Hi, next project is a delivery robot for hotels: a self-driving chassis that lifts and carries a four-door cabin, plus a charging dock. Night porters are busy, and guests want towels and food at the door. The hotel should be able to leave a full cabin standing anywhere on the floor while the chassis goes off on its own. We'll sell it through hotel-supply catalogues, about 2,000 a year, so the porter unpacks it and plugs the dock into an ordinary 230 V socket, with a standard lead to a C14 inlet. Nobody installs anything.

The cabin has two compartments. Each takes 10 kg and a 280 x 280 x 210 mm box, and staff can split one of them for two guests. The doors open by themselves and mustn't hurt a hand. The lift is rated for 80 kg, because heavier bodies will follow. With cabin and goods it should do at least 1.2 m/s, climb 10 degree ramps, cross 12 mm sills and stop short of stairs. It needs to run 12 hours on a charge; the software people put the average draw at 42 W. Keep it at 24 V. Someone must be able to hit a stop button whether the cabin is on or not.

Corridors and lifts are tight: no more than 600 mm long, 560 wide and 1.1 m tall. Robot and dock together should stay under 45 kg, since two people unload them. Parts and assembly should land near €3,000, or the catalogue price won't work. We're a sheet-metal and assembly shop. We have no welders, and the line works with hand tools and small presses.

---

## What the corridor asks

Positions are in mm: y runs from the doors (minus) to the chassis' nose (plus), z up from the floor with the cabin carried.

- **Ramp:** I count 40 kg for the robot plus 20 kg of goods. On 10° with a rolling resistance of 0.03 the pull is 589 N x (0.174 + 0.030) = 120 N, or 5.0 N m at each of two 165 mm wheels. I size the geometry for 12°, where it is 5.8 N m.
- **Lift:** 80 kg is 785 N.
- **Energy:** 42 W for 12 h is 504 Wh.
- **Doors:** closing on foam, and gentle at the free edge.

## A cabin that is its own garage

The cabin's legs straddle the chassis, which backs in between them. The floor plate sits at z 292, just above the chassis, so the robot stays low and only as long as one body.

| Choice | Taken | Rejected | Why it loses |
|---|---|---|---|
| Parking | legs on the cabin | separate stand | a cabin could stop only where a stand waits, and each stand adds cost |
| Lift | four screws, one motor | scissor with 200 mm arms | starting at 10°, its screw needs 785 / tan 10° = 4.5 kN |
| Lift guidance | screws 160 apart | one central column | 50 N at the screen, 0.75 m up, puts 1.25 kN on a 30 mm bush; the screw pairs see 234 N |
| Wheel load | rockers | sprung wheels | at a friction of 0.6 the ramp needs 120 / 0.6 = 200 N on the wheels, nearly the whole weight of a bare chassis of some 22 kg |
| Doors | hinged leaves | sliding leaves | one leaf always covers half of the 323 wide opening, and a 280 box won't pass |
| Scanner | on the chassis | on the cabin | the bare chassis would have only its nose camera to steer by |

The scanner looks ahead and out through side slits at z 275. The robot therefore travels nose first and turns on the spot to show its doors.

## Keeping the drive wheels loaded

Each milled arm pivots at y 72, with a hub motor at y -5 and a nose caster ahead. With the casters trailing, the ground contacts lie at y -179, -5 and 162. For a load on the lift's middle, at y 15, the pivots carry (15 + 179) / 251 = 77%, and the wheels 90 / 167 of that: 42%. Goods sit nearer the doors, but the hub motors' own weight rests on the wheels, so these bear an estimated 40% of the robot or more, empty or full. There are no springs to buy or set.

The hub motors give 6 N m rated and 15 peak without a reducer, on their own sealed bearings. Their built-in brakes hold 6 N m. Rubber buffers end the arms' swing at 9.5° each way.

## Lifting, leaving and finding the cabin again

One worm gearmotor turns four Tr14 x 3 screws through one belt. One motor instead of four is a choice made for the cost. At 1.8 N m and an assumed efficiency of 0.3 it lifts 2π x 1.8 / 0.003 x 0.3 = 1.13 kN. The screws' lead angle, 4.4°, is below the friction angle of about 7°, so they hold without a brake. Each stands on a thrust bearing and carries about 196 N.

The stroke is 36. The feet ride 20 above the floor, so the plate drops another 16 once the cabin stands, and the 12 high taper pins pass 4 under its floor. Acetal strips steer the chassis to within 7 of the middle; the pins catch 9.

## Doors that yield to a hand

A 0.8 N m gearmotor drives each leaf through 18:36 teeth: 1.6 N m at the hinge, against under 0.8 for the foam seal. Taken as 1.5 N m rated, that is 7.5 N at the free edge, 0.2 m out. Hinge bush and pinion bush sit in one plate, which keeps the gear centres at 27. A sprung bolt locks each leaf. Leaves in opposite corners are the same part turned over, so two skin tools serve four doors.

## Pieces at 2,000 a year

Sheet work is ours and needs no new tools, so the frame is flat or folded plate, screwed to posts. The covers curve in two directions and repeat 2,000 times, which pays for moulds.

| Pieces | Material | Process | What it asks of the shape |
|---|---|---|---|
| Base plate, 3 mm | S235 | laser, bend | raised over the tail casters |
| Deck 4 mm, cabin plates 3 mm, legs 2.5 mm | 5052-H32 | laser; the legs also bent | bend radii, clinch nuts instead of welds |
| Arms, axle caps | 6061-T6 | milled from bar | straight slots, few set-ups |
| Cabin posts | 6063-T6 | sawn, tapped | drilled holes only |
| Covers, door skins, liner | ABS | injection moulded | draft, even walls, mostly 2.5 to 3 mm |
| Dock shells | ABS V0 | injection moulded | side core for vents and inlet |
| Bumpers | EPDM | compression moulded | a slot for a switch strip in the front and nose ones |
| Sectors, pinions | sintered steel | pressed | one constant section |
| Hinge pins, taper pins | 11SMnPb30 | turned | bar sizes |

Bought: hub motors, casters, gearmotors, lead screws, bearings, batteries, scanner, cameras, touchscreen, computers, charger and locks.

## Power and signals without a cable between the halves

The main pack is 25.2 V, 20 Ah; the cabin has its own 7 Ah. Twelve spring pins on the lift plate pass power, CAN and the stop loops, and their leads hang in a bow that takes up the stroke. The wheel cables leave through the axles. The cabin's loom climbs behind the liner.

There is one stop button on the apron and one on the chassis. With the cabin on, each cuts wheels, lift, doors and locks. While the halves are apart, shunts close the loops and each button cuts its own half.

## Building and opening it

1. Base plate: tail casters, posts, pillars, then rockers and wheels.
2. The lift is built on the deck at the bench. Each thrust washer is pressed onto its screw first, so no press force passes through the balls.
3. Deck down, leads plugged with the sides open, cover on, battery in from below.
4. Cabin: floor, posts, legs, liner, lower doors, upper doors, top plate, drives, then skin and head.

For service, the battery comes down on four screws. The charging-contact block, also on four, opens a hatch to the power board.

## Check against the brief

| Target | Verdict |
|---|---|
| 600 x 560 x 1,100 | met as drawn: 537 x 501 over the bumpers, 975 tall; the longer and wider stance called for below may add 63 and 59 at most |
| Under 45 kg with dock | to be weighed: an estimated 42 kg, 4 over the 38 planned, before the new stance adds its share |
| 10 kg and a 280 x 280 x 210 box each; one splits | room met: about 310 x 310 x 237, the height taken under the shelf's rear studs; load to be tested |
| Full cabin left standing anywhere | to be tested: the pins pass 4 under an empty cabin's floor, an estimated 2.6 under a full one's; an empty one topples at 47 N, so its feet need a new layout first |
| Lift 80 kg | motor met at the assumed efficiency: 1.13 kN against 785 N; frame to be tested |
| 1.2 m/s | met: 975°/s gives 1.4 m/s |
| 10° ramp | torque met, 5.0 of 6 N m; grip to be tested, estimated friction up to 0.57 on 12° |
| 12 mm sills | feet 20 up; from a standstill a square sill holds the nose casters with 210 x tan 47° = 225 N, against 0.6 x 247 = 148 N of grip, so a run-up or larger casters must be worked out, then tested |
| Stairs | to be tested: the camera looks 2 m ahead, braking from 1.4 m/s at an estimated 0.26 g takes 0.38 m |
| 12 h at 42 W | to be tested: the main pack's nominal 504 Wh just equals the need; the cabin's 176 Wh can feed only the cabin, but its computer, screen, camera and lights, rated 17 W together, can use all of it, which leaves that much for losses, ageing and the charging diodes' drop |
| 24 V, C14 inlet, self-charging | met |
| Nobody installs anything | not shown: the dock stands loose, and its hold against the electrodes' springs has to be calculated |
| Doors safe for hands | to be tested: 7.5 N rated at the edge, but 20 N where the clutch slips, at 4 N m on the hinge, and 100 N on a finger at the liner's edge, 0.04 m from it; this needs a lighter clutch or a guard |
| Stop with and without cabin | circuits met, reach open: the buttons stand at z 154 and 250, where ISO 13850 advises 600 to 1,700; the cabin needs one higher up, and the chassis one on a mast at its nose, clear of the cabin |
| 2,000 a year, no welding, hand tools and small presses | met with screws, clinch nuts and press fits; the hours for 2,000 are still to be reckoned |
| €3,000 | not costed; served by one lift motor, no suspension springs, plate frames and shared door parts |

Open before release:

- Backing down a steep ramp loaded would lift the nose casters, so software must take ramps nose first and limit acceleration uphill.
- A tail caster striking a 15 mm ridge at 0.4 m/s puts an estimated 160 MPa into the base plate, against a yield of 235. Sills need a speed limit, and the plate a fatigue sum.
- The door panels' drive ears may yield at the corner of the bend if someone pushes an open leaf with 50 N, or when the motor's clutch slips. The ears must be made stronger.

## A robot that one hand can topple

The small footprint makes the robot easy to tip: I estimate that a wheel lifts at a sideways push of about 65 N, 850 up, and the tail casters at about 40 N toward the nose, which I don't accept among guests and children. So it waits, on level floor, with the cabin set on its feet but still held: the controller lowers the lift by 20, which takes 2.5 s, before the doors open, and drives off only when the upper limit switch shows the cabin raised. The feet stand 224 out to the sides, and 93 nearer the nose than the arms' pivots. Of the empty robot's 40 kg, some 32 don't hang on the arms, or 314 N. Once the keepers' play of 0.8 is taken up, tipping it needs an estimated 314 x 0.224 / 0.85 = 83 N sideways and 40 + 314 x 0.093 / 0.85 = 74 N toward the nose. One strong hand can still do that. An empty cabin left alone, some 18 kg, topples sideways at 177 x 0.224 / 0.85 = 47 N, so its feet need a new layout too.

Setting down brings the skirt from 35 to 15 above the floor, which can crush a bare toe under the cabin's weight. So the robot must set down before it calls the guest, and only while scanner and sonars find nobody close by. Neither sees a toe at the floor, so this risk stays open until a pressure strip under the skirt, which the model lacks, is added and tried with toe-sized blocks under every side.

On the move the 65 and 40 N remain, and there the need is missed. Before release the robot must drive on a wider and longer stance that keeps its grip on ramps. Still to be worked out is where wheels, casters and pivots go within the 59 of width and 63 of length that are left, with the legs and skin moved out to suit and the drive wheels still bearing their 40%. The model doesn't have this stance yet. Waiting and driving must both be tried by pushing the robot, empty and full.

design.py (build123d, millimetres) builds the pieces and their assembly, and ends with product, the parts list, where each made piece names the folder of its shop programs. Its other words: bodies: what moves as one, the first standing still; joins: how the copies of a body hold; joints: a tree, each at 0 in the pose drawn; stops: copies that meet at the end of a range; couples: gears, screws, belts and cables; rolls: how it runs on the floor; cables: drawn only; order: each copy with the way it comes from, and how far; show: about six seconds of the product at work; along: threaded on before the wire is fixed; carries: the load of its use; yearly: how many are made in a year; spec: the ratings, loads, sizes and flows of such a product; drives: what moves each axis; tools: tool points with their payload. Part 1 of 5:

FILE: design.py
"""Hotel delivery robot: a self-driving chassis that lifts and carries a four-door cabin, and its charging dock."""
import math
from functools import cache

from build123d import *


# ---- Mouldings
WALL = 3.0
THIN = 2.5
SEAM = 0.5
BOSS_D, PILOT_D, PASS_D = 7.0, 2.8, 3.9  # bosses for 3.5 tapping screws

# ---- Cabin skin
HALF, FRONT, CORNER_R = 225, -212, 60
BASE_HALF, BASE_FRONT, BASE_BACK, BASE_R = 236, -254, 262, 114
SKIRT_Z, FLARE_Z0, FLARE_Z1, FLARE_R, CREASE_R = 35, 188, 255, 30, 15
CREASE_LINE_Z, LINE_W, LINE_DEPTH = 187, 0.8, 0.5
FENDER_Y, FENDER_Z = -75, 263
FRONT_SEAM_Y = -187  # apron and sides are separate mouldings
DOOR_Z, DOOR_H, DOOR_GAP, DOOR_END_Y, DOOR_R = 558, 251, 2.5, -176, 16
ROOF_Z, ROOF_EDGE_Z, ROOF_TOP_Z, ROOF_CHAMFER, ROOF_BACK, ROOF_R = 834, 856, 884, 31, 250, 112
HUMP_Z, HUMP_HALF, HUMP_FRONT, HUMP_BACK = 917, 78, -30, 224
RING_Y, RING_D, RING_THREAD, RING_HOLE = 135, 48, 40, 40.4
CAP_Y, CAP_L, CAP_W, CAP_H = 190, 98, 34, 6
EYE_Z, EYE_L, EYE_H = 893, 80, 14  # light in the hump's back
RETURN_X, LEG_RETURN_X = 205, 214
CUTAWAY = [(59, 910, 0), (-9, 404, 8), (140, 358, 12), (143, 240, 0), (330, 240, 0), (330, 910, 0)]
SLIT = [(FENDER_Y, FENDER_Z, 0), (330, FENDER_Z, 0), (330, 292, 0), (-19, 292, 12), (-43, 278, 12), (FENDER_Y, 272, 0)]
WINDOWS = [[(-118, 783, 8), (-118, 636, 8), (-45, 636, 8), (-23, 783, 8)], [(-115, 587, 8), (-115, 409, 8), (-81, 409, 8), (-53, 587, 8)]]
SIDE_GATE, SIDE_GATE_D = (-145, 430), 6  # where the sprue is drilled off the side panel's inside
SILL_Y0, SILL_Y1, SILL_Z = -58, 108, 78
SONAR_X, SONAR_Z, SONAR_D = 15.5, 247, 18
STOP_Z, STOP_WELL_D, STOP_WELL, STOP_HOLE, STOP_RING_D = 154, 54, 14, 22.4, 46
STOP_BODY = 24  # a short switch stays 4.5 clear of a chassis that stands against the toe pads
LABEL_Z, LABEL_L, LABEL_H = 108, 40, 16
BUMPER_H, BUMPER_T, BUMPER_END_Y, REAR_BUMPER_Y = 25, 13.5, -100, 112
BUMPER_CAP_Y, BUMPER_CAP, BUMPER_LINE = -165, 1.2, 3
BUMPER_LEAD, LEAD_HOLE = (-60, SKIRT_Z + 13), 8  # a switch strip's lead and plug go in through the wall behind it
COVER_HALF, COVER_FRONT, COVER_BACK, COVER_R = 203, -132, 190, 35
SCREEN_Y, SCREEN_Z, SCREEN_TILT = -122, 938, 25
GLASS_W, GLASS_H, GLASS_T, VIEW_W, VIEW_H = 258, 162, 1.5, 223, 126
POD_HALF, POD_TOP, POD_CREASE, POD_CHIN, POD_CHIN_DROP, POD_T, CHIN_Z = 136, 90, -92, -130, 33, 22, 845
NECK_HALF, NECK_BACK = 112, -58
BEZEL = [(-38, 827, 2), (38, 827, 2), (43, ROOF_Z, 2), (41, 858, 3), (-41, 858, 3), (-43, ROOF_Z, 2)]
BEZEL_Y, CAMERA_Z, CAMERA_W, CAMERA_H = -227, 848, 72, 13
LENSES, LENS_H = [(-16.5, 14), (11, 22)], 8  # x and length of each oval
DOCK_HALF, DOCK_Y, DOCK_DEPTH, DOCK_H, DOCK_STEP_Y, DOCK_STEP_Z = 172, 274, 96, 345, 82, 134

# ---- Holes
CLEAR = {3: 3.4, 4: 4.5, 5: 5.5, 6: 6.6, 8: 9.0, 10: 11.0}
CLINCH_HOLE, STANDOFF_HOLE, INSERT_HOLE = {4: 5.4, 5: 6.4}, 4.2, 5.6  # for self-clinching nuts, M3 standoffs and M4 inserts
GROMMET_HOLE, ACCESS_HOLE, ROCKER_HOLE = 22, 10, (19.2, 12.9)  # for a split bushing, a screwdriver and a rocker switch
BUSH_SEAT, BUSH_FLANGE, BUSH_L, PIN_D = 10, 1.5, 5, 8
BOARD_T, STANDOFF_L, BOARD_EDGE = 1.6, 10, 4.5


def pairs(*spots):
    """Each spot on the left and on the right."""
    return [(s * spot[0], *spot[1:]) for spot in spots for s in (-1, 1)]


def board_holes(size, centre=(0, 0)):
    return [(centre[0] + x, centre[1] + y) for x, y in pairs(*[(size[0] / 2 - BOARD_EDGE, s * (size[1] / 2 - BOARD_EDGE)) for s in (-1, 1)])]


# ---- Cabin frame
PLATE_T = 3.0
FLOOR_Z = 292
FLOOR_FACE = FLOOR_Z + PLATE_T
TOP_Z = 2 * DOOR_Z - FLOOR_FACE
TOP_FACE = TOP_Z + PLATE_T
LINER_HALF, LINER_HALF_H, LINER_FRONT, LINER_BACK, LINER_FLANGE, LINER_R = 161.5, 250.5, -194, 129.5, 7, 5  # two compartments of 310 x 310 x 240
POST = 16
FRONT_POST, REAR_POST = (171.8, -145), (130, LINER_BACK + WALL + POST / 2)
POSTS = pairs(FRONT_POST, REAR_POST)
LEG_X, LEG_T, LEG_Z, LEG_FRONT, LEG_BACK = 210.5, 2.5, 38, -166, 174
LEG_BOSSES = [(-110, 100), (-110, 165), (125, 100), (125, 225)]
SILL_BOSSES = [(y, 60) for y in (-35, 85)]
LEG_SCREWS = [(184, y) for y in (-115, 0, 105)]
FEET, TOE_FOOT = [(224, y) for y in (LEG_FRONT + 10, LEG_BACK - 9)], (122, -241.5)  # the toe's feet keep the parked cabin from tipping toward its doors
FOOT_LIFT = 20  # the loaded cabin's feet ride clear of a 12 degree ramp and a ridge of 15
RUB_X, RUB_Z, RUB_T, RUB_FRONT, RUB_RAMP_Y, RUB_SCREW_YS = 200, 205, 12, -125, 120, (-100, 10, 110)  # strips steer the chassis to within 7 of the middle
TOE_Y, TOE_Z, TOE_H, TOE_SCREW_Y = -230.5, 75, 40, -112
TOE_PAD, TOE_PADS = (16, 5), pairs((50, 68))  # they stop the chassis 1.5 past its place
TOE_SCREWS = [(TOE_SCREW_Y, TOE_Z + v) for v in (-11, 11)]
APRON_BOSSES = pairs((85, TOE_Z))
LIP_X, LIP_SCREW_Y, LIP_T = 70, -199, 2.0
SIDE_LIP_X, SIDE_LIP_YS = 186, (-85, 25)
TRIM_SCREWS = pairs((186, 75), (157, 163))
ROOF_SCREWS, HUMP_SCREWS = pairs((70, -90)), pairs((26, 180))
HOOK_NECK, HOOK_GROOVE, HOOK_HEAD, HOOK_SLIDE = 6, PLATE_T + 0.3, 2.5, 18  # the roof's front posts slide back in keyholes
POD_BOSSES = pairs((124, -35), (124, 72))
COVER_SCREW_ZS, LINER_SCREW_ZS, HINGE_SCREW_ZS = (390, 730), (350, 766), (580, 596)
COVER_SCREWS = pairs(*[(REAR_POST[0], z) for z in COVER_SCREW_ZS])
STUD_Z, STUD_D, STUD_L = 555.5, 10, 12
STUD_X = 160.5
SHELF_T, SHELF_HALF, SHELF_FRONT, SHELF_BACK, SHELF_LIP = 1.5, 155, -190, 126, 8.5
SHELF_Z = STUD_Z + STUD_D / 2
DIVIDER_YS, DIVIDER_GAP, CHANNEL_H, CHANNEL_Z = (-150, 90), 2, 5, 765  # two thumb screws free the divider, which slides out to the front
DIVIDER_SCREWS = [(15, y) for y in DIVIDER_YS]
LOOM_TIES = pairs((97.5, 480), (97.5, 760)) + [(-44, 760)]
PAD, PADS = (20, 110, 14), pairs((34, -55))
CABIN_BATTERY, CABIN_BATTERY_Y, CABIN_SOCKET_X = (140, 38, 70), 160, 44
STRAP_T, STRAP_FOOT, STRAP_LIP = 1.5, 13, 14
DOOR_BOARD, DOOR_BOARD_AT = (130, 110), (-92, 48)
CABIN_SWITCH_AT, APRON_PLUG_Y, APRON_PLUG = (165, 165), -160, (30, 10)
HEAD_COMPUTER, HEAD_COMPUTER_AT = (110, 72, 22), (92, 45)
SPEAKER_AT, INSIDE_CAMERA_Y = (-125, -80), -30
CAMERA_POSTS, CAMERA_POST_L = pairs((25, -192)), 20

# ---- Doors; h counts from between the rows
DOORS = {"upper right": (1, 1), "lower left": (-1, -1), "upper left": (-1, 1), "lower right": (1, -1)}
PIVOT_X, PIVOT_Y, DOOR_OPEN = 200, -185, 100
DOOR_PANEL_Y, DOOR_PANEL_T, DOOR_RIB = -200.5, 3.0, 3.8
DOOR_BOSSES = [(x, h) for x in (25, 150) for h in (35, 215)]
HINGE_T, PLAY = 4.0, 0.35
IDLE_EAR_H, DRIVE_EAR_H = HINGE_T / 2 + BUSH_FLANGE + PLAY, 246
PLATE_H = TOP_Z - DOOR_Z
PIN_FLAT, PIN_COLLAR, PIN_SPIGOT = 3.0, 14, 10
STOP_PIN_D, STOP_PIN_R, STOP_PIN_ANGLE, DOOR_STOP = 5, 14, 160, DOOR_OPEN + 1
MIDDLE_PIN_SEAT, STOP_PIN_SEAT, PINION_SEAT = 7.97, 4.97, 8  # reamed: tight on the m6 dowels; H7 for the pinion's bush
MODULE, SECTOR_TEETH, PINION_TEETH, GEAR_W, MESH_ANGLE = 1, 36, 18, 7, 137
GEAR_H = PLATE_H + PLATE_T + 2
GEAR_CENTRES = MODULE * (SECTOR_TEETH + PINION_TEETH) / 2
SECTOR_ANGLE = MESH_ANGLE - DOOR_OPEN / 2
PINION_X, PINION_Y = PIVOT_X + GEAR_CENTRES * math.cos(math.radians(MESH_ANGLE)), PIVOT_Y + GEAR_CENTRES * math.sin(math.radians(MESH_ANGLE))
BRACKET_T, BRACKET_RISE = 1.5, 13
DOOR_MOTOR_HOLES = [(u, v) for u in (9, -24) for v in (-9, 9)]
BRACKET_FEET = [(-56, v) for v in (-19, 19)]
DOOR_SWITCH_X, DOOR_SWITCH_Y = 15, -203.5
BOLT, BOLT_BITE, BOLT_STROKE = (8, 4), 8, 10  # a sprung bolt stands in front of each leaf's panel, near its free edge
LOCK_X, LOCK_Y, LOCK_H, LOCK_HOLES = 47, DOOR_PANEL_Y - BOLT[1] / 2 - 0.5, 28, [(13, v) for v in (-5, 5)]
LOCK_SCREWS = [(LOCK_X + v, LOCK_Y + u) for u, v in LOCK_HOLES]

# ---- Chassis. It travels with its nose (+y: scanner, depth camera, bumper) ahead, and backs in under the cabin
AXLE_Y, WHEEL_D, WHEEL_W, TRACK = -5, 165, 44, 330
AXLE_Z = WHEEL_D / 2
AXLE_D, AXLE_FLATS = 16, 14
BODY_HALF, BODY_FRONT, BODY_BACK, BODY_R, BODY_Z, BODY_TOP, COLLAR_Z, BODY_LEAN = 196, -223, 260, 68, 30, 236, 250, 7
TAIL_Y, TAIL_SLOPE = -122, 9
BASE_T, WELL_Y, CASTER_D, CASTER_H, CASTER_TRAIL, CASTER_STEM = 3.0, -87, 75, 95, 24, 28
WELL_FACE, END_FACE = BODY_Z + BASE_T, CASTER_H + BASE_T
# Each arm is a rocker between a drive wheel and a nose caster, so the wheels bear 40% of the weight or more, whatever the load.
# The wheel's lever is long enough to keep the nose caster down against the motor's rated torque.
# Nose first, empty or loaded, it climbs, descends and holds on 12 degrees at a friction of 0.6, and brakes with 0.26 g on the level.
ARM_X, ARM_W, ARM_H, ARM_Z, ARM_PIVOT_Y = 114, 40, 25, 96.5, 72
ARM_SWING = 9.5  # degrees each way: the foot and the crest of a 12 degree ramp
TAIL_CASTERS, NOSE_CASTERS, BUFFER_Y = pairs((128, -155)), pairs((ARM_X, 186)), AXLE_Y - 42
CASTERS = TAIL_CASTERS + NOSE_CASTERS
ARM_AXLE, ARM_CASTER, ARM_BUFFER = (y - ARM_PIVOT_Y for y in (AXLE_Y, NOSE_CASTERS[0][1], BUFFER_Y))
ARM_NOSE, ARM_END, ARM_HOLE, ARM_HOLE_SHIFT, CASTER_SEAT_L = ARM_CASTER + 20, ARM_BUFFER - 18, 17, 1.5, 54
CAP_SCREWS, AXLE_CAP = pairs((12, -15), (12, 15)), (ARM_W, 44, 15)
SHAFT_D, SHAFT_SEAT, SHAFT_PLAY, ARM_BORE, ARM_FLANGE = 15, 15.03, 0.2, 17, 1  # the bore is H7 for bushes 15 x 17
SHAFT_HALF = ARM_X + ARM_W / 2 + ARM_FLANGE + SHAFT_PLAY
PILLAR_T, PILLAR_FRONT, PILLAR_BACK, PILLAR_FOOT_YS, PILLAR_TOP_Y = 10, 39, 88, (47, 80), 47
ARM_SHIM = (21, 15.1, 2)  # DIN 988, between pillar and arm: the pillars stand clear of the lift belt's teeth
PILLAR_X = ARM_X - ARM_W / 2 - ARM_FLANGE - SHAFT_PLAY - ARM_SHIM[2] - PILLAR_T / 2
BUFFER_D, BUFFER_BORE, LONG_POST_D, DECK_POST_D = 28, 10.1, 10, 12
DECK_Z, DECK_T = 170, 4.0
DECK_FACE = DECK_Z + DECK_T
BUFFER_GAP = round((BUFFER_D / 2 - ARM_BUFFER) * math.tan(math.radians(ARM_SWING)))
LOWER_BUFFER_L, UPPER_BUFFER_L = ARM_Z - ARM_H / 2 - BUFFER_GAP - WELL_FACE, DECK_Z - ARM_Z - ARM_H / 2 - BUFFER_GAP
DECK_POSTS, BUFFER_POSTS = pairs((100, -173)), pairs((ARM_X, BUFFER_Y))  # a deck post backs the base plate beside each tail caster
LONG_POSTS = BUFFER_POSTS + pairs((52, 121))
BATTERY, BATTERY_Y, BATTERY_HOLES = (144, 178, 54), 13, pairs((55, -70), (55, 70))
TRAY_T, TRAY_SCREWS = 2.0, pairs((86, -60), (28, 113))  # the pack comes out downward on its tray
DRIVER, DRIVER_Y, DRIVER_EAR = (140, 88, 31), -140, 77
POWER_BOARD, POWER_BOARD_AT, MOTION_BOARD, MOTION_BOARD_AT = (92, 124), (0, 188), (100, 88), (-80, -149)
MAIN_FUSE_AT = (-26, -40)
# The depth camera finds stairs 2 m ahead. The drop sensors look down 70 ahead of the nose casters and 50 behind the tail casters: enough at 0.4 m/s.
TAIL_DROPS, NOSE_DROPS = pairs((158, -170)), pairs((158, 224))
DROP_LANE, TAIL_CROSSING, NOSE_CROSSING = 131, -182, -164  # their leads are tied under the deck, clear of tyres, arms and belt
LANE_TIES = pairs(*[(DROP_LANE, y) for y in (200, 95, AXLE_Y, -75)]) + [(DROP_LANE, -144)]
COMPUTER, COMPUTER_AT = (104, 56, 28), (76, 163)
COVER_WELLS = pairs((136, -90), (136, 118))
SCANNER_Y, SCANNER_D, SCANNER_Z, SCAN_Z, SCANNER_FOOT = 222, 54, 231, 275, 50
SCANNER_SCREWS = pairs((15, -15), (15, 15))
NOSE_CAMERA_Y, NOSE_CAMERA_Z, NOSE_CAMERA_TILT, NOSE_CAMERA_SCREWS = 243, 189, 20, pairs((20, 226))
CHASSIS_STOP_AT, POWER_SWITCH_AT, BRAKE_SWITCH_AT = (-105, 212), (105, 222), (140, 204)
CONTACT_Z, CONTACT_PITCH, CONTACT, CONTACT_SCREW_X, TERMINAL_X = 135, 28, (100, 12, 4), 35, -16
HATCH, HATCH_LAP, HATCH_SCREWS = (132, 136), (18, 6), pairs((75, -55), (75, 55))  # the contact block covers the hatch through which the power board is plugged
NOSE_WINDOW, NOSE_WINDOW_Z = (72, 20), 182
NOSE_BUMPER_Z, NOSE_BUMPER_T, NOSE_BUMPER_END_Y = 32, 10, 203
KEY_MAGNET, KEY_X, KEY_Z = (10, 3), 40, 90  # closes the dock's reed switch
REED, REED_Z = (14, 23, 6), KEY_Z - 10  # upright and below the magnet's axis, where the field runs along its blades
DOCK_BOSSES = pairs((135, 45), (135, 265))
CHARGER, CHARGER_Z = (170, 45, 90), 235
DOCK_BOARD, DOCK_BOARD_AT, DOCK_SPACER = (64, 50), (105, 125), 10

# ---- Where the plugs stand on each board, from its middle
PLUGS = {
    "Power board": {"battery": (-11, -53), "wheels": (11, -53), "motion": (39, 8), "computer": (39, 22), "cabin": (39, 35), "loops": (-16, 7), "signals": (6, 7), "brakes": (24, 7),
                    "charge": (-36, 46), "stop": (-22, 56), "bumper": (-6, 56), "docking": (4, 56), "release": (16, 56), "switch": (29, 55)},
    "Motion board": {"supply": (-30, -12), "lift": (-16, -36), "wheels": (4, -37), "low": (16, -37), "high": (28, -37), "pack": (44, -22), "computer": (44, -8), "cabin": (44, 8), "signals": (22, 38),
                     "left tail drop": (-45, -27), "right tail drop": (-45, -15), "right nose drop": (-45, 17), "left nose drop": (-45, 28)},
    "Door board": {"upper left motor": (-42, -47), "lower left motor": (-14, -47), "lower right motor": (14, -47), "upper right motor": (42, -47),
                   "upper left switch": (-58, -12), "lower left switch": (-58, 2), "upper left lock": (-58, 18), "lower left lock": (-58, 30),
                   "upper right switch": (58, -12), "lower right switch": (58, 2), "upper right lock": (58, 18), "lower right lock": (58, 30),
                   "supply": (-47, 48), "switch": (-35, 48), "apron": (-14, 48), "eye": (5, 48), "ring": (16, 48), "computer": (32, 48), "chassis": (48, 48)},
    "Dock board": {"charger": (16, 16), "electrodes": (-18, 14), "travel": (-25, -1), "reed": (-25, -11)},
}

# ---- Lift; heights with the lift raised
# Four screws take the tall cabin's tilting moment. Each is turned by hand until the plate is level, 0.15 to a tooth, and the belt goes on last.
LIFT_Y, STROKE, LEAD, SCREW_D, SCREW_COLLAR, JOURNAL_D = 15, 36, 3, 14, 20, 10  # the root of Tr14 x 3 is 10.5
LIFT_SCREWS = pairs((80, LIFT_Y - 80), (80, LIFT_Y + 80))
GUIDES, GUIDE_D, GUIDE_L, GUIDE_EAR, GUIDE_FLANGE = pairs((80, LIFT_Y)), 12, 30, 16, 6  # LMH12
BLOCK_D, BLOCK_H, BLOCK_SPIGOT, BLOCK_SCREW_R, THRUST_SEAT = 44, 12, 24, 17, 6
NUT_D, NUT_FLANGE, NUT_SCREW_R, NUT_FLOAT = 22, 44, 17, 0.5  # each nut finds its screw before it is tightened
CARRIAGE_Z, CARRIAGE_T, CARRIAGE_HALF = DECK_FACE + GUIDE_L + STROKE, 4.0, 105
CARRIAGE_POSTS = pairs((80, LIFT_Y - 48), (80, LIFT_Y + 48))
LIFT_HALF, LIFT_T, LIFT_SKIRT = 115, 2.5, 48
TAPER_PINS, TAPER_D, TAPER_TIP, TAPER_H = pairs((70, LIFT_Y)), 28, 10, 12  # they catch the cabin 9 off its place, and centre it before the magnets enter
MAGNETS, MAGNET_D, MAGNET_EAR, MAGNET_SLOT = [(0, LIFT_Y + s * 85) for s in (-1, 1)], 34, 26, (68, 42)
KEEPER, KEEPER_SCREW_Y, KEEPER_POST, KEEPER_LIFT = (44, 70, 3), 28, 8, 0.8  # a keeper floats on two standoffs, and its magnet lifts it off the floor
KEEPER_FACE = FLOOR_FACE + KEEPER_LIFT + KEEPER[2]
CONNECTOR, CONNECTOR_EAR, TARGET_EAR = (36, 14), 26, 42
PULLEY_TEETH, BELT_PITCH, BELT_W, BELT_BACK, BELT_Z = 20, 5, 9, 1.7, DECK_Z - 10  # HTD 5M
PULLEY_R = round(PULLEY_TEETH * BELT_PITCH / math.pi / 2 - 0.57, 2)
IDLER_R, LIFT_MOTOR_Y = 12, -132.5
IDLERS = pairs((PULLEY_R + BELT_BACK + IDLER_R, LIFT_SCREWS[0][1] - PULLEY_R - BELT_BACK - IDLER_R))
LIFT_MOTOR_HOLES = [(u, v) for u in (-14, 26) for v in (-14, 14)]
LIFT_CABLE_HOLE = (-18, 10)
LIMIT_X, LIMIT_T, LIMIT_FEET = 44, 3.0, [(30, LIFT_Y + s * 9) for s in (-1, 1)]
LIMIT_ZS = (CARRIAGE_Z + 2 - STROKE, CARRIAGE_Z + 2)


# ---- Sketch and solid helpers
def outline(corners, grow=0.0, plane=Plane.XY):
    """A face through corners (u, v, radius), grown all round."""
    points = [Vector(c[0], c[1]) for c in corners]
    hand = math.copysign(1, sum(a.cross(b).Z for a, b in zip(points, points[1:] + points[:1])))
    turns = []
    for k, p in enumerate(points):
        a, b = (p - points[k - 1]).normalized(), (points[(k + 1) % len(points)] - p).normalized()
        turn = math.atan2(a.cross(b).Z, a.dot(b))
        p = p + Vector(a.Y + b.Y, -a.X - b.X) * (hand * grow / (1 + a.dot(b)))
        r = corners[k][2] if len(corners[k]) > 2 else 0
        r = r and max(r + grow * hand * math.copysign(1, turn), 0.4)
        lead = r * math.tan(abs(turn) / 2)
        turns.append((p - a * lead, p + (b - a).normalized() * (r / math.cos(turn / 2) - r) if r else None, p + b * lead))
    edges = []
    for (start, middle, end), after in zip(turns, turns[1:] + turns[:1]):
        if middle is not None:
            edges.append(Edge.make_three_point_arc(start, middle, end))
        if (after[0] - end).length > 1e-6:
            edges.append(Edge.make_line(end, after[0]))
    face = Face(Wire(edges))
    return plane * (face if hand > 0 else -face)


def plan(half, front, back, r_front=0, r_back=None):
    """The corners of an outline that is symmetric about u = 0."""
    r_back = r_front if r_back is None else r_back
    return [(-half, front, r_front), (half, front, r_front), (half, back, r_back), (-half, back, r_back)]


def box(u0, u1, v0, v1, r=0):
    return [(u0, v0, r), (u1, v0, r), (u1, v1, r), (u0, v1, r)]


def across(axis, at):
    """The sketch plane square to an axis: (y, z) across X, (x, z) across Y, (x, y) across Z."""
    return {"X": Plane.YZ.offset(at), "Y": Plane.XZ.offset(-at), "Z": Plane.XY.offset(at)}[axis]


def prism(corners, axis, start, end, grow=0.0, draft=0.0):
    """An outline drawn along an axis from start to end; with draft it narrows on the way."""
    with BuildPart() as body:
        first = outline(corners, grow, across(axis, start))
        if draft:
            loft([first, outline(corners, grow - abs(end - start) * slope(draft), across(axis, end))], ruled=True)
        else:
            extrude(first, end - start, dir=getattr(Axis, axis).direction)
    return body.part


def rod(d, start, way, length, draft=0.0):
    """A round bar from start; with draft it narrows on the way."""
    plane = Plane(start, z_dir=way)
    return Solid.make_cone(d / 2, d / 2 - length * slope(draft), length, plane) if draft else Solid.make_cylinder(d / 2, length, plane)


def slope(degrees):
    return math.tan(math.radians(degrees))


def at_height(shape, z):
    return [e for e in shape.edges() if abs(e.bounding_box().min.Z - z) < 0.01 and e.bounding_box().size.Z < 0.01]


def rim_of(faces):
    return [e for f in faces for e in f.edges() if sum(e in g.edges() for g in faces) == 1]


def drills(spots, d, axis="Z", start=-20, end=900):
    """Round holes along an axis, at spots in its sketch plane."""
    way = getattr(Axis, axis).direction
    return [rod(d, across(axis, start).from_local_coords((u, v, 0)), way, end - start) for u, v in spots]


def strip(path, t, r):
    """The section of sheet of thickness t bent along a centre line, with inner radius r."""
    points, sides = [Vector(*p) for p in path], ([], [])
    for k, p in enumerate(points):
        a = (p - points[k - 1] if k else points[1] - p).normalized()
        b = (points[k + 1] - p).normalized() if k < len(points) - 1 else a
        shift, turn = Vector(-a.Y - b.Y, a.X + b.X) * (t / 2 / (1 + a.dot(b))), a.cross(b).Z
        for side, s in zip(sides, (1, -1)):
            side.append(((p + shift * s).X, (p + shift * s).Y, abs(turn) > 1e-6 and (r if turn * s > 0 else r + t)))
    return sides[0] + sides[1][::-1]


def countersink(m, point, way):
    """For an ISO 10642 head, sunk from point along way."""
    return rod(2.24 * m, point, way, 0.7 * m, 45)


def slot(u, v, width, height):
    return box(u - width / 2, u + width / 2, v - height / 2, v + height / 2, min(width, height) / 2)


def window(u, v, width, height, r):
    return box(u - width / 2, u + width / 2, v - height / 2, v + height / 2, r)


def flatted(d, flat, flats, start, end):
    """A round section along Z with a flat on its -x side, or one on each side."""
    with BuildPart() as body:
        add(rod(d, (0, 0, start), Z, end - start))
        split(bisect_by=across("X", -flat), keep=Keep.TOP)
        if flats == 2:
            split(bisect_by=across("X", flat), keep=Keep.BOTTOM)
    return body.part


def turned(profile):
    """A solid of revolution about Z through (radius, z)."""
    with BuildPart() as body:
        revolve(outline(profile, plane=Plane.XZ), Axis.Z)
    return body.part


def facing(point, way, x_dir=None):
    """A place whose z points along way."""
    return Plane(point, z_dir=way, x_dir=x_dir).location


def boss(tip, way, length, depth):
    """A screw boss from its tip to the wall, cored to depth."""
    with BuildPart() as body:
        add(rod(BOSS_D, tip, way, length, -0.75))
        add(rod(PILOT_D, tip, way, depth, 0.5), mode=Mode.SUBTRACT)
    return body.part


def mirrored(shape):
    with BuildPart() as body:
        add(shape.mirror(Plane.YZ))
    return body.part


X, Y, Z = Vector(1, 0, 0), Vector(0, 1, 0), Vector(0, 0, 1)
SCREEN = Location((0, SCREEN_Y, SCREEN_Z), (SCREEN_TILT, 0, 0))


# ---- The skin that the covers are cut from; inset gives the same form inside it
@cache
def column(inset=0.0):
    """The cabin's upright form with the flared foot."""
    upper, lower = plan(HALF, FRONT, 340, CORNER_R, 0), plan(BASE_HALF, BASE_FRONT, 340, BASE_R, 0)
    with BuildPart() as body:
        loft([outline(c, -inset, across("Z", z)) for c, z in ((lower, -20), (lower, FLARE_Z0), (upper, FLARE_Z1), (upper, 900))], ruled=True)
        for z, r in ((FLARE_Z0, CREASE_R - inset), (FLARE_Z1, FLARE_R + inset)):
            fillet([e for e in at_height(body, z) if e.center().Y < 330], r)
    return body.part


@cache
def side_form(inset=0.0):
    """The right side: column, fender, scanner slit and the cutaway that shows the cargo box."""
    fender_plan = [(150, FENDER_Y - 12, 0), (HALF - 4, FENDER_Y - 12, 0), (BASE_HALF, FENDER_Y + 12, 0), (BASE_HALF, BASE_BACK, BASE_R), (100, BASE_BACK, 0), (100, 0, 0)]
    fender_side = [(-120, -40, 0), (300, -40, 0), (300, 120, 0), (148, FENDER_Z, 25), (-120, FENDER_Z, 0)]
    with BuildPart() as fender:
        add(prism(fender_side, "X", BASE_HALF, 195, -inset - 0.01, -3))
        add(prism(fender_plan, "Z", -20, 300, -inset), mode=Mode.INTERSECT)
    with BuildPart() as body:
        add(column(inset))
        add(prism(box(-300, 195, -300, 400), "Z", -30, 910), mode=Mode.SUBTRACT)
        add(prism(box(150, 300, FENDER_Y + 20, 400), "Z", -30, FENDER_Z + 5), mode=Mode.SUBTRACT)
        add(prism(CUTAWAY, "X", HALF + 1, 190, inset, 6), mode=Mode.SUBTRACT)
        add(prism(SLIT, "X", BASE_HALF, 190, inset, 3), mode=Mode.SUBTRACT)
        add(fender.part)
    return body.part


def side_back():
    """What lies behind the side panel's returns."""
    return prism([(100, -40), (LEG_RETURN_X, -40), (LEG_RETURN_X, FLOOR_Z + 6), (RETURN_X, FLOOR_Z + 16), (RETURN_X, 920), (100, 920)], "Y", -320, 360)


def door_field(grow, r=DOOR_R):
    """The opening for all four doors, seen from the side."""
    return prism([(-260, DOOR_Z - DOOR_H), (DOOR_END_Y, DOOR_Z - DOOR_H, r), (DOOR_END_Y, DOOR_Z + DOOR_H, r), (-260, DOOR_Z + DOOR_H)], "X", -260, 260, grow)


def lip(start, way, depth):
    """A level fixing lip that lies on a plate. It reaches depth back to the wall from its screw at start, and its slot opens along way."""
    with BuildPart() as body:
        loft([outline(box(-12 - 2 * g, 12 + 2 * g, 0.1 - g, LIP_T + g), plane=across("Y", y)) for y in (6, -depth) for g in [-y * slope(0.6)]], ruled=True)
        add(prism([(-2, -2.1, 1.9), (2, -2.1, 1.9), (2.3, 7, 0), (-2.3, 7, 0)], "Z", -2, 6), mode=Mode.SUBTRACT)
    return Plane(start, x_dir=Vector(way).cross(Z), z_dir=Z) * body.part


@cache
def make_right_side_panel():
    with BuildPart() as panel:
        add(side_form())
        add(side_form(WALL), mode=Mode.SUBTRACT)
        add(side_back(), mode=Mode.SUBTRACT)
        add(prism(box(150, 300, FRONT_SEAM_Y + SEAM / 2, 300), "Z", SKIRT_Z, ROOF_Z - SEAM), mode=Mode.INTERSECT)
        add(door_field(DOOR_GAP, DOOR_R - 6), mode=Mode.SUBTRACT)  # tighter corners let the doors swing fully open
        add(door_field(2 * DOOR_GAP, DOOR_R - 6) & column(WALL / 2), mode=Mode.SUBTRACT)  # room for the doors' tails
        add([prism(w, "X", HALF + 1, HALF - WALL - 1, 0.7, 10) for w in WINDOWS], mode=Mode.SUBTRACT)
        add(prism(box(SILL_Y0, SILL_Y1, 0, SILL_Z, 8), "X", 225, 240, 1), mode=Mode.SUBTRACT)
        add([boss((LEG_X + LEG_T, y, z), X, BASE_HALF - LEG_X - LEG_T - 2, 19) for y, z in LEG_BOSSES])
        add([lip((SIDE_LIP_X, y, TOP_FACE), -X, HALF - SIDE_LIP_X - 2) for y in SIDE_LIP_YS])
        add(Solid.make_cone(SIDE_GATE_D / 2, 0, 0.3 * SIDE_GATE_D, Plane((HALF - WALL, *SIDE_GATE), z_dir=X)), mode=Mode.SUBTRACT)
    return panel.part


def make_left_side_panel():
    return mirrored(make_right_side_panel())


def lining_wall(opening, grow):
    return prism(opening, "X", HALF - WALL, RETURN_X, grow - 0.5, 10)


@cache
def make_right_window_lining():
    flange = [(-126, 791, 10), (-123, 401, 10), (-74, 401, 10), (-14, 791, 10)]
    with BuildPart() as lining:
        add(prism(flange, "X", HALF - WALL, HALF - WALL - 2))
        add([lining_wall(w, 2) for w in WINDOWS])
        add([lining_wall(w, 0) for w in WINDOWS], mode=Mode.SUBTRACT)
    return lining.part


def make_left_window_lining():
    return mirrored(make_right_window_lining())


def make_sill_cover():
    """Origin: the middle of its lower edge, on the show face."""
    half, mid = (SILL_Y1 - SILL_Y0) / 2, (SILL_Y0 + SILL_Y1) / 2
    depth = BASE_HALF - LEG_X - LEG_T
    with BuildPart() as cover:
        add(prism(plan(half, 0, SILL_Z - SKIRT_Z, 1, 8), "X", -WALL, 0))
        add([boss((-depth, y - mid, z - SKIRT_Z), X, depth - 2, 19) for y, z in SILL_BOSSES])
    return cover.part


def stop_well(inset):
    return rod(STOP_WELL_D + 2 * inset + 0.5, (0, BASE_FRONT - 1, STOP_Z), Y, STOP_WELL + inset + 1, 12)


@cache
def make_apron():
    with BuildPart() as apron:
        add(column())
        add(stop_well(0), mode=Mode.SUBTRACT)
        fillet(apron.edges().filter_by(GeomType.CIRCLE).filter_by(lambda e: abs(e.radius - STOP_WELL_D / 2) < 0.3), 3)
        add(column(WALL) - stop_well(WALL), mode=Mode.SUBTRACT)
        add(prism(box(-300, 300, -300, FRONT_SEAM_Y - SEAM / 2), "Z", SKIRT_Z, DOOR_Z - DOOR_H - DOOR_GAP), mode=Mode.INTERSECT)
        add(prism(box(-300, 300, -300, 0), "Z", CREASE_LINE_Z - LINE_W / 2, CREASE_LINE_Z + LINE_W / 2) - column(LINE_DEPTH), mode=Mode.SUBTRACT)
        add(rod(STOP_HOLE, (0, BASE_FRONT, STOP_Z), Y, 30), mode=Mode.SUBTRACT)
        add(drills([BUMPER_LEAD], LEAD_HOLE, "Y", BASE_FRONT - 1, BASE_FRONT + WALL + 1), mode=Mode.SUBTRACT)
        add([rod(SONAR_D + 0.4, (s * SONAR_X, FRONT - 14, SONAR_Z), Y, 22, 0.5) for s in (-1, 1)], mode=Mode.SUBTRACT)
        add(prism(plan(LABEL_L / 2, LABEL_Z - LABEL_H / 2, LABEL_Z + LABEL_H / 2, LABEL_H / 2), "Y", BASE_FRONT - 1, BASE_FRONT + 0.6), mode=Mode.SUBTRACT)
        add([boss((x, TOE_Y, z), -Y, TOE_Y - BASE_FRONT - 2, TOE_Y - BASE_FRONT - 3.5) for x, z in APRON_BOSSES])
        add([lip((s * LIP_X, LIP_SCREW_Y, 0), Y, LIP_SCREW_Y - FRONT - 2).mirror(Plane.XY.offset(FLOOR_Z / 2)) for s in (-1, 1)])
    return apron.part


def make_lintel():
    with BuildPart() as lintel:
        add(column())
        add(column(WALL), mode=Mode.SUBTRACT)
        add(prism(box(-300, 300, -300, FRONT_SEAM_Y - SEAM / 2), "Z", DOOR_Z + DOOR_H + DOOR_GAP, ROOF_Z - SEAM), mode=Mode.INTERSECT)
        add(prism(BEZEL, "Y", -230, -200, SEAM), mode=Mode.SUBTRACT)
        add([lip((s * LIP_X, LIP_SCREW_Y, TOP_FACE), Y, LIP_SCREW_Y - FRONT - 2) for s in (-1, 1)])
    return lintel.part


@cache
def make_door_skin_a():
    """The upper right leaf, and turned over the lower left. Origin: on the cabin's axis, between the rows."""
    edge = DOOR_GAP / 2
    rim = box(edge, HALF - CORNER_R, edge, DOOR_H, 1)
    with BuildPart() as skin:
        add([s.moved(Location((0, 0, -DOOR_Z))) for s in (column() - column(WALL) & door_field(0)).solids()])
        add(prism(box(edge, 260, -260, 0), "Z", edge, 300), mode=Mode.INTERSECT)
        add(prism(rim, "Y", FRONT + 1, FRONT + 9, -2, 1) - prism(rim, "Y", FRONT, FRONT + 10, -DOOR_RIB, -1))  # stiffening rib
        add(prism(window(LOCK_X, LOCK_Y + 1, BOLT[0] + 4, BOLT[1] + 4, 0), "Z", DOOR_H - 10, DOOR_H), mode=Mode.SUBTRACT)  # lets the bolt past the rib
        add([boss((x, DOOR_PANEL_Y, z), -Y, DOOR_PANEL_Y - FRONT - 2, 8.5) for x, z in DOOR_BOSSES])
    return skin.part


def make_door_skin_b():
    return mirrored(make_door_skin_a())


@cache
def roof_form(inset=0.0):
    corners = plan(HALF, FRONT, ROOF_BACK, CORNER_R, ROOF_R)
    crown = plan(HALF, FRONT, ROOF_BACK - 16, CORNER_R, ROOF_R)
    levels = ((ROOF_Z - 30, 0.8, corners), (ROOF_EDGE_Z - 0.4 * inset, -0.6, corners), (ROOF_TOP_Z - inset, -ROOF_CHAMFER + 0.6 * inset, crown))
    with BuildPart() as hump:
        loft([outline(plan(HUMP_HALF + 48, HUMP_FRONT - 34, HUMP_BACK + 12, 62), -1.2 * inset, across("Z", ROOF_EDGE_Z + 2)),
              outline(plan(HUMP_HALF, HUMP_FRONT, HUMP_BACK, 36), -0.55 * inset, across("Z", HUMP_Z - inset))], ruled=True)
        fillet(at_height(hump, HUMP_Z - inset), 16 - inset)
    with BuildPart() as body:
        loft([outline(c, grow - inset, across("Z", z)) for z, grow, c in levels], ruled=True)
        fillet(at_height(body, levels[2][0]), 14 - inset)
        fillet(at_height(body, levels[1][0]), 5 - inset)
        add(hump.part)
        fillet(body.edges(Select.NEW), 12 + inset)
    return body.part


def eye_window(grow=0.0):
    return prism(plan(EYE_L / 2, EYE_Z - EYE_H / 2, EYE_Z + EYE_H / 2, 6), "Y", HUMP_BACK - 6, 300, grow, -2)


def bezel_notch():
    return prism([(-46, 800), (46, 800), (41.5, BEZEL[3][1], 3), (-41.5, BEZEL[3][1], 3)], "Y", FRONT + 14, -260, 0.07)


@cache
def make_roof():
    with BuildPart() as roof:
        add(roof_form())
        add(roof_form(WALL), mode=Mode.SUBTRACT)
        split(bisect_by=across("Z", ROOF_Z), keep=Keep.TOP)
        add([bezel_notch(), eye_window()], mode=Mode.SUBTRACT)
        add(rod(RING_HOLE, (0, RING_Y, HUMP_Z - 6), Z, 9), mode=Mode.SUBTRACT)
        add(prism(box(-45, 45, -130, -80, 10), "Z", ROOF_TOP_Z - 6, ROOF_TOP_Z + 3), mode=Mode.SUBTRACT)  # cable way
        add([rod(CLEAR[4], (x, y, ROOF_EDGE_Z), Z, 70) for x, y in ROOF_SCREWS + HUMP_SCREWS], mode=Mode.SUBTRACT)
    return roof.part


def cap_form(inset=0.0):
    with BuildPart() as body:
        add(prism(plan(CAP_L / 2, -CAP_W / 2, CAP_W / 2, CAP_W / 2 - 0.5), "Z", -2, CAP_H - inset, -inset, 5))
        fillet(at_height(body, CAP_H - inset), 2.5 - inset)
    return body.part


def make_hump_cap():
    with BuildPart() as cap:
        add(cap_form())
        add(cap_form(1.6), mode=Mode.SUBTRACT)
        split(bisect_by=Plane.XY, keep=Keep.TOP)
    return cap.part


def trim_form(inset=0.0):
    return prism(plan(HALF - 1, -100, ROOF_BACK - 1, 5, ROOF_R - 1), "Z", ROOF_Z + 12, TOP_FACE + inset, 12.5 * slope(15) - inset, 15)


def make_roof_trim():
    """Closes the roof's overhang from below."""
    with BuildPart() as trim:
        add(trim_form())
        add(trim_form(THIN), mode=Mode.SUBTRACT)
        add(prism(box(-300, 300, 56, 300), "Z", 800, ROOF_Z - SEAM), mode=Mode.INTERSECT)
        add(prism([(-179, 0), (179, 0), (179, 115, 20), (110, 186.5, 20), (-110, 186.5, 20), (-179, 115, 20)], "Z", 800, 850), mode=Mode.SUBTRACT)
        add([rod(PASS_D, (x, y, TOP_Z), Z, 9) for x, y in TRIM_SCREWS], mode=Mode.SUBTRACT)
    return trim.part


def cover_form(inset=0.0):
    """The cargo box's cover, with the wells for its screws."""
    back_half = COVER_HALF - (COVER_BACK - COVER_FRONT) * slope(1)
    corners = [(-COVER_HALF - 60 * slope(1), COVER_FRONT - 60), (COVER_HALF + 60 * slope(1), COVER_FRONT - 60), (back_half, COVER_BACK, COVER_R), (-back_half, COVER_BACK, COVER_R)]
    depth = COVER_BACK - REAR_POST[1] - POST / 2 - WALL
    with BuildPart() as body:
        add(prism(corners, "Z", 240, 880, -inset))
        add([rod(17 + 2 * inset, (x, COVER_BACK + 1, z), -Y, depth + 1 + inset, 3) for x, z in COVER_SCREWS], mode=Mode.SUBTRACT)
    return body.part


def make_rear_cover():
    with BuildPart() as cover:
        add(cover_form())
        add(cover_form(WALL), mode=Mode.SUBTRACT)
        add(prism(box(-300, 300, COVER_FRONT, 300), "Z", FLOOR_FACE + SEAM, TOP_FACE - SEAM), mode=Mode.INTERSECT)
        add([rod(CLEAR[5], (x, REAR_POST[1], z), Y, 30) for x, z in COVER_SCREWS], mode=Mode.SUBTRACT)
    return cover.part


@cache
def pod_form(inset=0.0):
    """In the screen's frame: y up the slope, z out of the glass."""
    side = [(130, 0), (POD_CREASE, 0, 26), (POD_CREASE + 2.5 * (POD_CHIN - POD_CREASE), -2.5 * POD_CHIN_DROP), (POD_CREASE + 2.5 * (POD_CHIN - POD_CREASE), -120), (130, -120)]
    with BuildPart() as body:
        add(prism(plan(POD_HALF, POD_CHIN + 1, POD_TOP, 30, 10), "Z", 2, -100, -inset, -2))
        add(prism(side, "X", -160, 160, -inset), mode=Mode.INTERSECT)
        fillet(rim_of(body.faces().filter_by(lambda f: f.normal_at().Z > 0.5)), 4 - inset)
    return body.part


def pod_seat():
    """What the pod's rim stands on: the pod base's plane, the roof's front and the camera bezel."""
    rise = slope(SCREEN_TILT)
    under = lambda y: SCREEN_Z - POD_T / math.cos(math.radians(SCREEN_TILT)) + (y - SCREEN_Y) * rise
    meet = SCREEN_Y + (ROOF_TOP_Z + SEAM - under(SCREEN_Y)) / rise
    side = [(60, under(60)), (meet, ROOF_TOP_Z + SEAM), (FRONT + ROOF_CHAMFER - SEAM, ROOF_TOP_Z + SEAM), (FRONT - SEAM, ROOF_EDGE_Z + SEAM), (FRONT - SEAM, CHIN_Z), (-330, CHIN_Z), (-330, 700), (160, 700)]
    with BuildPart() as body:
        add(prism(side, "X", -200, 200))
        add(bezel_notch())
    return SCREEN.inverse() * body.part


@cache
def make_screen_pod():
    with BuildPart() as pod:
        add(pod_form())
        add(pod_form(WALL), mode=Mode.SUBTRACT)
        add([boss((x, v, -POD_T), Z, POD_T - 2, 18) for x, v in POD_BOSSES])
        add(pod_seat(), mode=Mode.SUBTRACT)
        add(prism(plan(GLASS_W / 2, -GLASS_H / 2, GLASS_H / 2, 4), "Z", -GLASS_T, 2, 0.3), mode=Mode.SUBTRACT)
        add(prism(plan(118, -73, 73, 3), "Z", -6, 2), mode=Mode.SUBTRACT)
    return pod.part


def neck_form(inset=0.0):
    """The pod base seen from below: the pod's back and the neck that stands on the roof."""
    with BuildPart() as body:
        add(SCREEN.inverse() * prism(plan(NECK_HALF - 8, -230, NECK_BACK - 4, 5, 20), "Z", ROOF_TOP_Z + inset, 990, -inset, -8))
        split(bisect_by=across("Z", -10), keep=Keep.BOTTOM)
        add(prism(plan(180, -160, 140), "Z", -POD_T - THIN + inset, 30))
    return body.part


def make_pod_base():
    with BuildPart() as base:
        add(neck_form())
        add(neck_form(THIN), mode=Mode.SUBTRACT)
        add(prism(plan(POD_HALF + 0.5, -68, POD_TOP + 0.5, 3, 10), "Z", -100, -POD_T), mode=Mode.INTERSECT)
        add([rod(PASS_D, (x, v, -30), Z, 12) for x, v in POD_BOSSES], mode=Mode.SUBTRACT)
        floor = SCREEN.inverse() * Location((0, ROOF_SCREWS[0][1], ROOF_TOP_Z + THIN / 2))
        v = floor.position.Y
        add([prism(box(x - 2.3, x + 2.3, v - 2.8, v + 2.8, 2.2), "Z", -70, -POD_T - 8, 0.1, 0.1) for x, _ in ROOF_SCREWS], mode=Mode.SUBTRACT)
        add(prism(box(-40, 40, v - 30, v + 4, 8), "Z", -70, -POD_T - 3), mode=Mode.SUBTRACT)  # cable way
    return base.part


def bezel_form(inset=0.0):
    side = [(BEZEL_Y, 875), (BEZEL_Y, CAMERA_Z - 10, 4), (FRONT, 827), (FRONT, 800), (-170, 800), (-170, 875)]
    with BuildPart() as body:
        add(prism(BEZEL, "Y", FRONT + 20, BEZEL_Y - 2, (20 - WALL) * slope(0.6) - inset, 0.6))
        add(prism(side, "X", -60, 60, -inset), mode=Mode.INTERSECT)
    return body.part


def camera_outline():
    return [(-CAMERA_W / 2 + 2, CAMERA_Z - CAMERA_H / 2, 2), (CAMERA_W / 2 - 2, CAMERA_Z - CAMERA_H / 2, 2), (CAMERA_W / 2, CAMERA_Z + CAMERA_H / 2, 1), (-CAMERA_W / 2, CAMERA_Z + CAMERA_H / 2, 1)]

def make_camera_bezel():
    with BuildPart() as bezel:
        add(bezel_form())
        add(bezel_form(2), mode=Mode.SUBTRACT)
        add(prism(box(-60, 60, FRONT + WALL, 0), "Z", 800, 900), mode=Mode.SUBTRACT)
        add(prism(camera_outline(), "Y", BEZEL_Y - 1, BEZEL_Y + 4), mode=Mode.SUBTRACT)
    return bezel.part


def make_camera_window():
    with BuildPart() as pane:
        extrude(outline([(x, z - CAMERA_Z, r) for x, z, r in camera_outline()], -0.05), 2)
        add([prism(slot(x, 0, length + 0.8, LENS_H + 0.8), "Z", -1, 3) for x, length in LENSES], mode=Mode.SUBTRACT)
    return pane.part


def bumper_ring(inner, outer, z0, z1, edge=0):
    base = plan(BASE_HALF, BASE_FRONT, BASE_BACK, BASE_R)
    with BuildPart() as ring:
        add(prism(base, "Z", z0, z1, outer))
        if edge:
            fillet(at_height(ring, z0) + at_height(ring, z1), edge)
        add(prism(base, "Z", z0, z1, inner), mode=Mode.SUBTRACT)
    return ring.part


def bumper_slot(grow=0.0):
    return bumper_ring(5 - grow, 8 + grow, -1, 17) & prism(box(-300, 300, -300, BUMPER_END_Y - 20), "Z", -5, 30)


def bumper_room():
    return [bumper_slot(), prism(window(BUMPER_LEAD[0], BASE_FRONT, LEAD_HOLE, 12, 0), "Z", -1, 17)]


def make_front_bumper():
    caps = prism(box(-300, 300, BUMPER_CAP_Y, 0), "Z", -5, 30)
    with BuildPart() as bumper:
        add(bumper_ring(0, BUMPER_T, 0, BUMPER_H, 6))
        add(bumper_ring(BUMPER_LINE, BUMPER_LINE + 1, BUMPER_H - 1, BUMPER_H + 1) - caps, mode=Mode.SUBTRACT)
        add(bumper_ring(0, BUMPER_T + BUMPER_CAP, 0, BUMPER_H + BUMPER_CAP, 6) & caps)
        add(prism([(-300, -300), (300, -300), (300, BUMPER_END_Y - 40), (BASE_HALF, BUMPER_END_Y), (-BASE_HALF, BUMPER_END_Y), (-300, BUMPER_END_Y - 40)], "Z", -5, 30), mode=Mode.INTERSECT)
        add(bumper_room(), mode=Mode.SUBTRACT)  # takes the switch strip and its lead
    return bumper.part


def make_rear_bumper():
    """Origin at half height: turned over, it serves the left side."""
    with BuildPart() as bumper:
        add(bumper_ring(0, BUMPER_T - 1.5, -BUMPER_H / 2, BUMPER_H / 2, 6))
        add(prism([(BASE_HALF - 4, REAR_BUMPER_Y), (300, REAR_BUMPER_Y + 30), (300, 300), (LEG_RETURN_X - 2, 300), (LEG_RETURN_X - 2, REAR_BUMPER_Y)], "Z", -20, 20), mode=Mode.INTERSECT)
    return bumper.part


# ---- Cabin frame
def deck_nose():
    """The front of the floor and the top plate, just inside the skin."""
    half, front, r = HALF - WALL - 0.7, FRONT + WALL + 0.7, CORNER_R - WALL - 0.7
    return [(-half, COVER_FRONT - 4, 3), (-half, front, r), (half, front, r), (half, COVER_FRONT - 4, 3)]


def door_plate_threads():
    """The M3 holes that the floor and the top plate have alike."""
    return pairs((LIP_X, LIP_SCREW_Y), (DOOR_SWITCH_X, DOOR_SWITCH_Y), *LOCK_SCREWS, *[(PINION_X + u, PINION_Y + v) for u, v in BRACKET_FEET])


def door_plate_seats():
    """Hinge pin and pinion shaft run in one plate, which holds the gears' centre distance, and backs the bolts."""
    bolts = [prism(window(x, y, BOLT[0] + 0.6, BOLT[1] + 0.6, 0), "Z", -1, 4) for x, y in pairs((LOCK_X, LOCK_Y))]
    return drills(pairs((PIVOT_X, PIVOT_Y)), BUSH_SEAT) + drills(pairs((PINION_X, PINION_Y)), PINION_SEAT) + bolts


def ears(centre, size):
    """The two fixing holes of a bought box."""
    return [(centre[0] + s * (size[0] / 2 + 6), centre[1]) for s in (-1, 1)]


def strap_feet(length):
    return [s * (length / 2 + STRAP_FOOT) for s in (-1, 1)]


KEEPER_SCREWS, TARGET_SCREWS = [(x, y + s * KEEPER_SCREW_Y) for x, y in MAGNETS for s in (-1, 1)], pairs((TARGET_EAR, LIFT_Y))


def make_cabin_floor():
    side = [(LEG_X - 0.5, COVER_FRONT - 4, 3), (LEG_X - 0.5, 125, 20), (197, 150, 20), (197, COVER_BACK, COVER_R)]
    threads = door_plate_threads() + [(x, CABIN_BATTERY_Y) for x in strap_feet(CABIN_BATTERY[0])]
    lightening = [window(x, y, w, h, 12) for x, y, w, h in pairs((80, -35, 70, 50), (80, 65, 70, 50), (146, -55, 40, 100), (146, 60, 40, 90), (60, -168, 60, 26))]
    with BuildPart() as floor:
        extrude(outline(deck_nose() + side + [(-x, y, r) for x, y, r in side[::-1]]), PLATE_T)
        add(drills(POSTS, CLEAR[6]) + door_plate_seats() + drills(pairs(*LEG_SCREWS), CLINCH_HOLE[5]) + drills(threads, 3), mode=Mode.SUBTRACT)
        add(drills(KEEPER_SCREWS, STANDOFF_HOLE) + drills(TARGET_SCREWS, CLEAR[3]) + [countersink(3, (x, y, 0), Z) for x, y in TARGET_SCREWS], mode=Mode.SUBTRACT)
        add([prism(c, "Z", -1, 4) for c in (window(*CABIN_SWITCH_AT, *ROCKER_HOLE, 0), window(0, APRON_PLUG_Y, APRON_PLUG[0] + 0.2, APRON_PLUG[1] + 0.2, 0))], mode=Mode.SUBTRACT)
        add(drills(TAPER_PINS[:1], TAPER_D + 0.4) + [prism(slot(*TAPER_PINS[1], TAPER_D + 4, TAPER_D + 0.4), "Z", -1, 4)], mode=Mode.SUBTRACT)
        add([prism(c, "Z", -1, 4) for c in [*[slot(x, y, *MAGNET_SLOT) for x, y in MAGNETS], slot(0, LIFT_Y, 68, 22), *lightening]], mode=Mode.SUBTRACT)
    return floor.part


def make_top_plate():
    side = [(193, COVER_FRONT - 4, 3), (193, COVER_BACK - 4, COVER_R - 4)]
    threads = door_plate_threads() + pairs(*[(SIDE_LIP_X, y) for y in SIDE_LIP_YS]) + TRIM_SCREWS + ears(HEAD_COMPUTER_AT, HEAD_COMPUTER) + ears(SPEAKER_AT, (50,))
    lightening = [(0, INSIDE_CAMERA_Y - 30, 100, 90), (*DOOR_BOARD_AT, 100, 80), (92, 45, 90, 50), (125, -70, 80, 90), (0, 137, 234, 56), (0, -150, 200, 50), (*SPEAKER_AT, 36, 36)]
    with BuildPart() as top:
        extrude(outline(deck_nose() + side + [(-x, y, r) for x, y, r in side[::-1]]), PLATE_T)
        add(drills(POSTS, CLEAR[6]) + door_plate_seats() + drills(threads, 3), mode=Mode.SUBTRACT)
        add([hole for x, y in ROOF_SCREWS for hole in (prism(slot(x, y - 6, HOOK_NECK + 0.6, 22), "Z", -1, 4), *drills([(x, y - HOOK_SLIDE)], 11.5))], mode=Mode.SUBTRACT)
        add(drills(HUMP_SCREWS, CLEAR[4]) + drills(board_holes(DOOR_BOARD, DOOR_BOARD_AT) + CAMERA_POSTS, STANDOFF_HOLE), mode=Mode.SUBTRACT)
        add([prism(window(*w, 15), "Z", -1, 4) for w in lightening], mode=Mode.SUBTRACT)
    return top.part


POST_L, POST_THREAD = TOP_Z - FLOOR_FACE, 16
FRONT_POST_HOLES = [("X", STUD_Z, 5)] + [("Y", z, CLEAR[4]) for z in HINGE_SCREW_ZS]  # holes of 5 are tapped M5
REAR_POST_HOLES = [("Y", z, 5) for z in (STUD_Z, *LINER_SCREW_ZS, *COVER_SCREW_ZS)]


def cabin_post(holes):
    with BuildPart() as post:
        extrude(outline(window(0, 0, POST, POST, 1)), POST_L)
        for z, way in ((0, Z), (POST_L, -Z)):
            add([rod(6, (0, 0, z), way, POST_THREAD), rod(5, (0, 0, z), way, POST_THREAD + 4)], mode=Mode.SUBTRACT)
        add([hole for axis, z, d in holes for hole in drills([(0, z - FLOOR_FACE)], d, axis, -POST, POST)], mode=Mode.SUBTRACT)
    return post.part


def make_front_post():
    return cabin_post(FRONT_POST_HOLES)
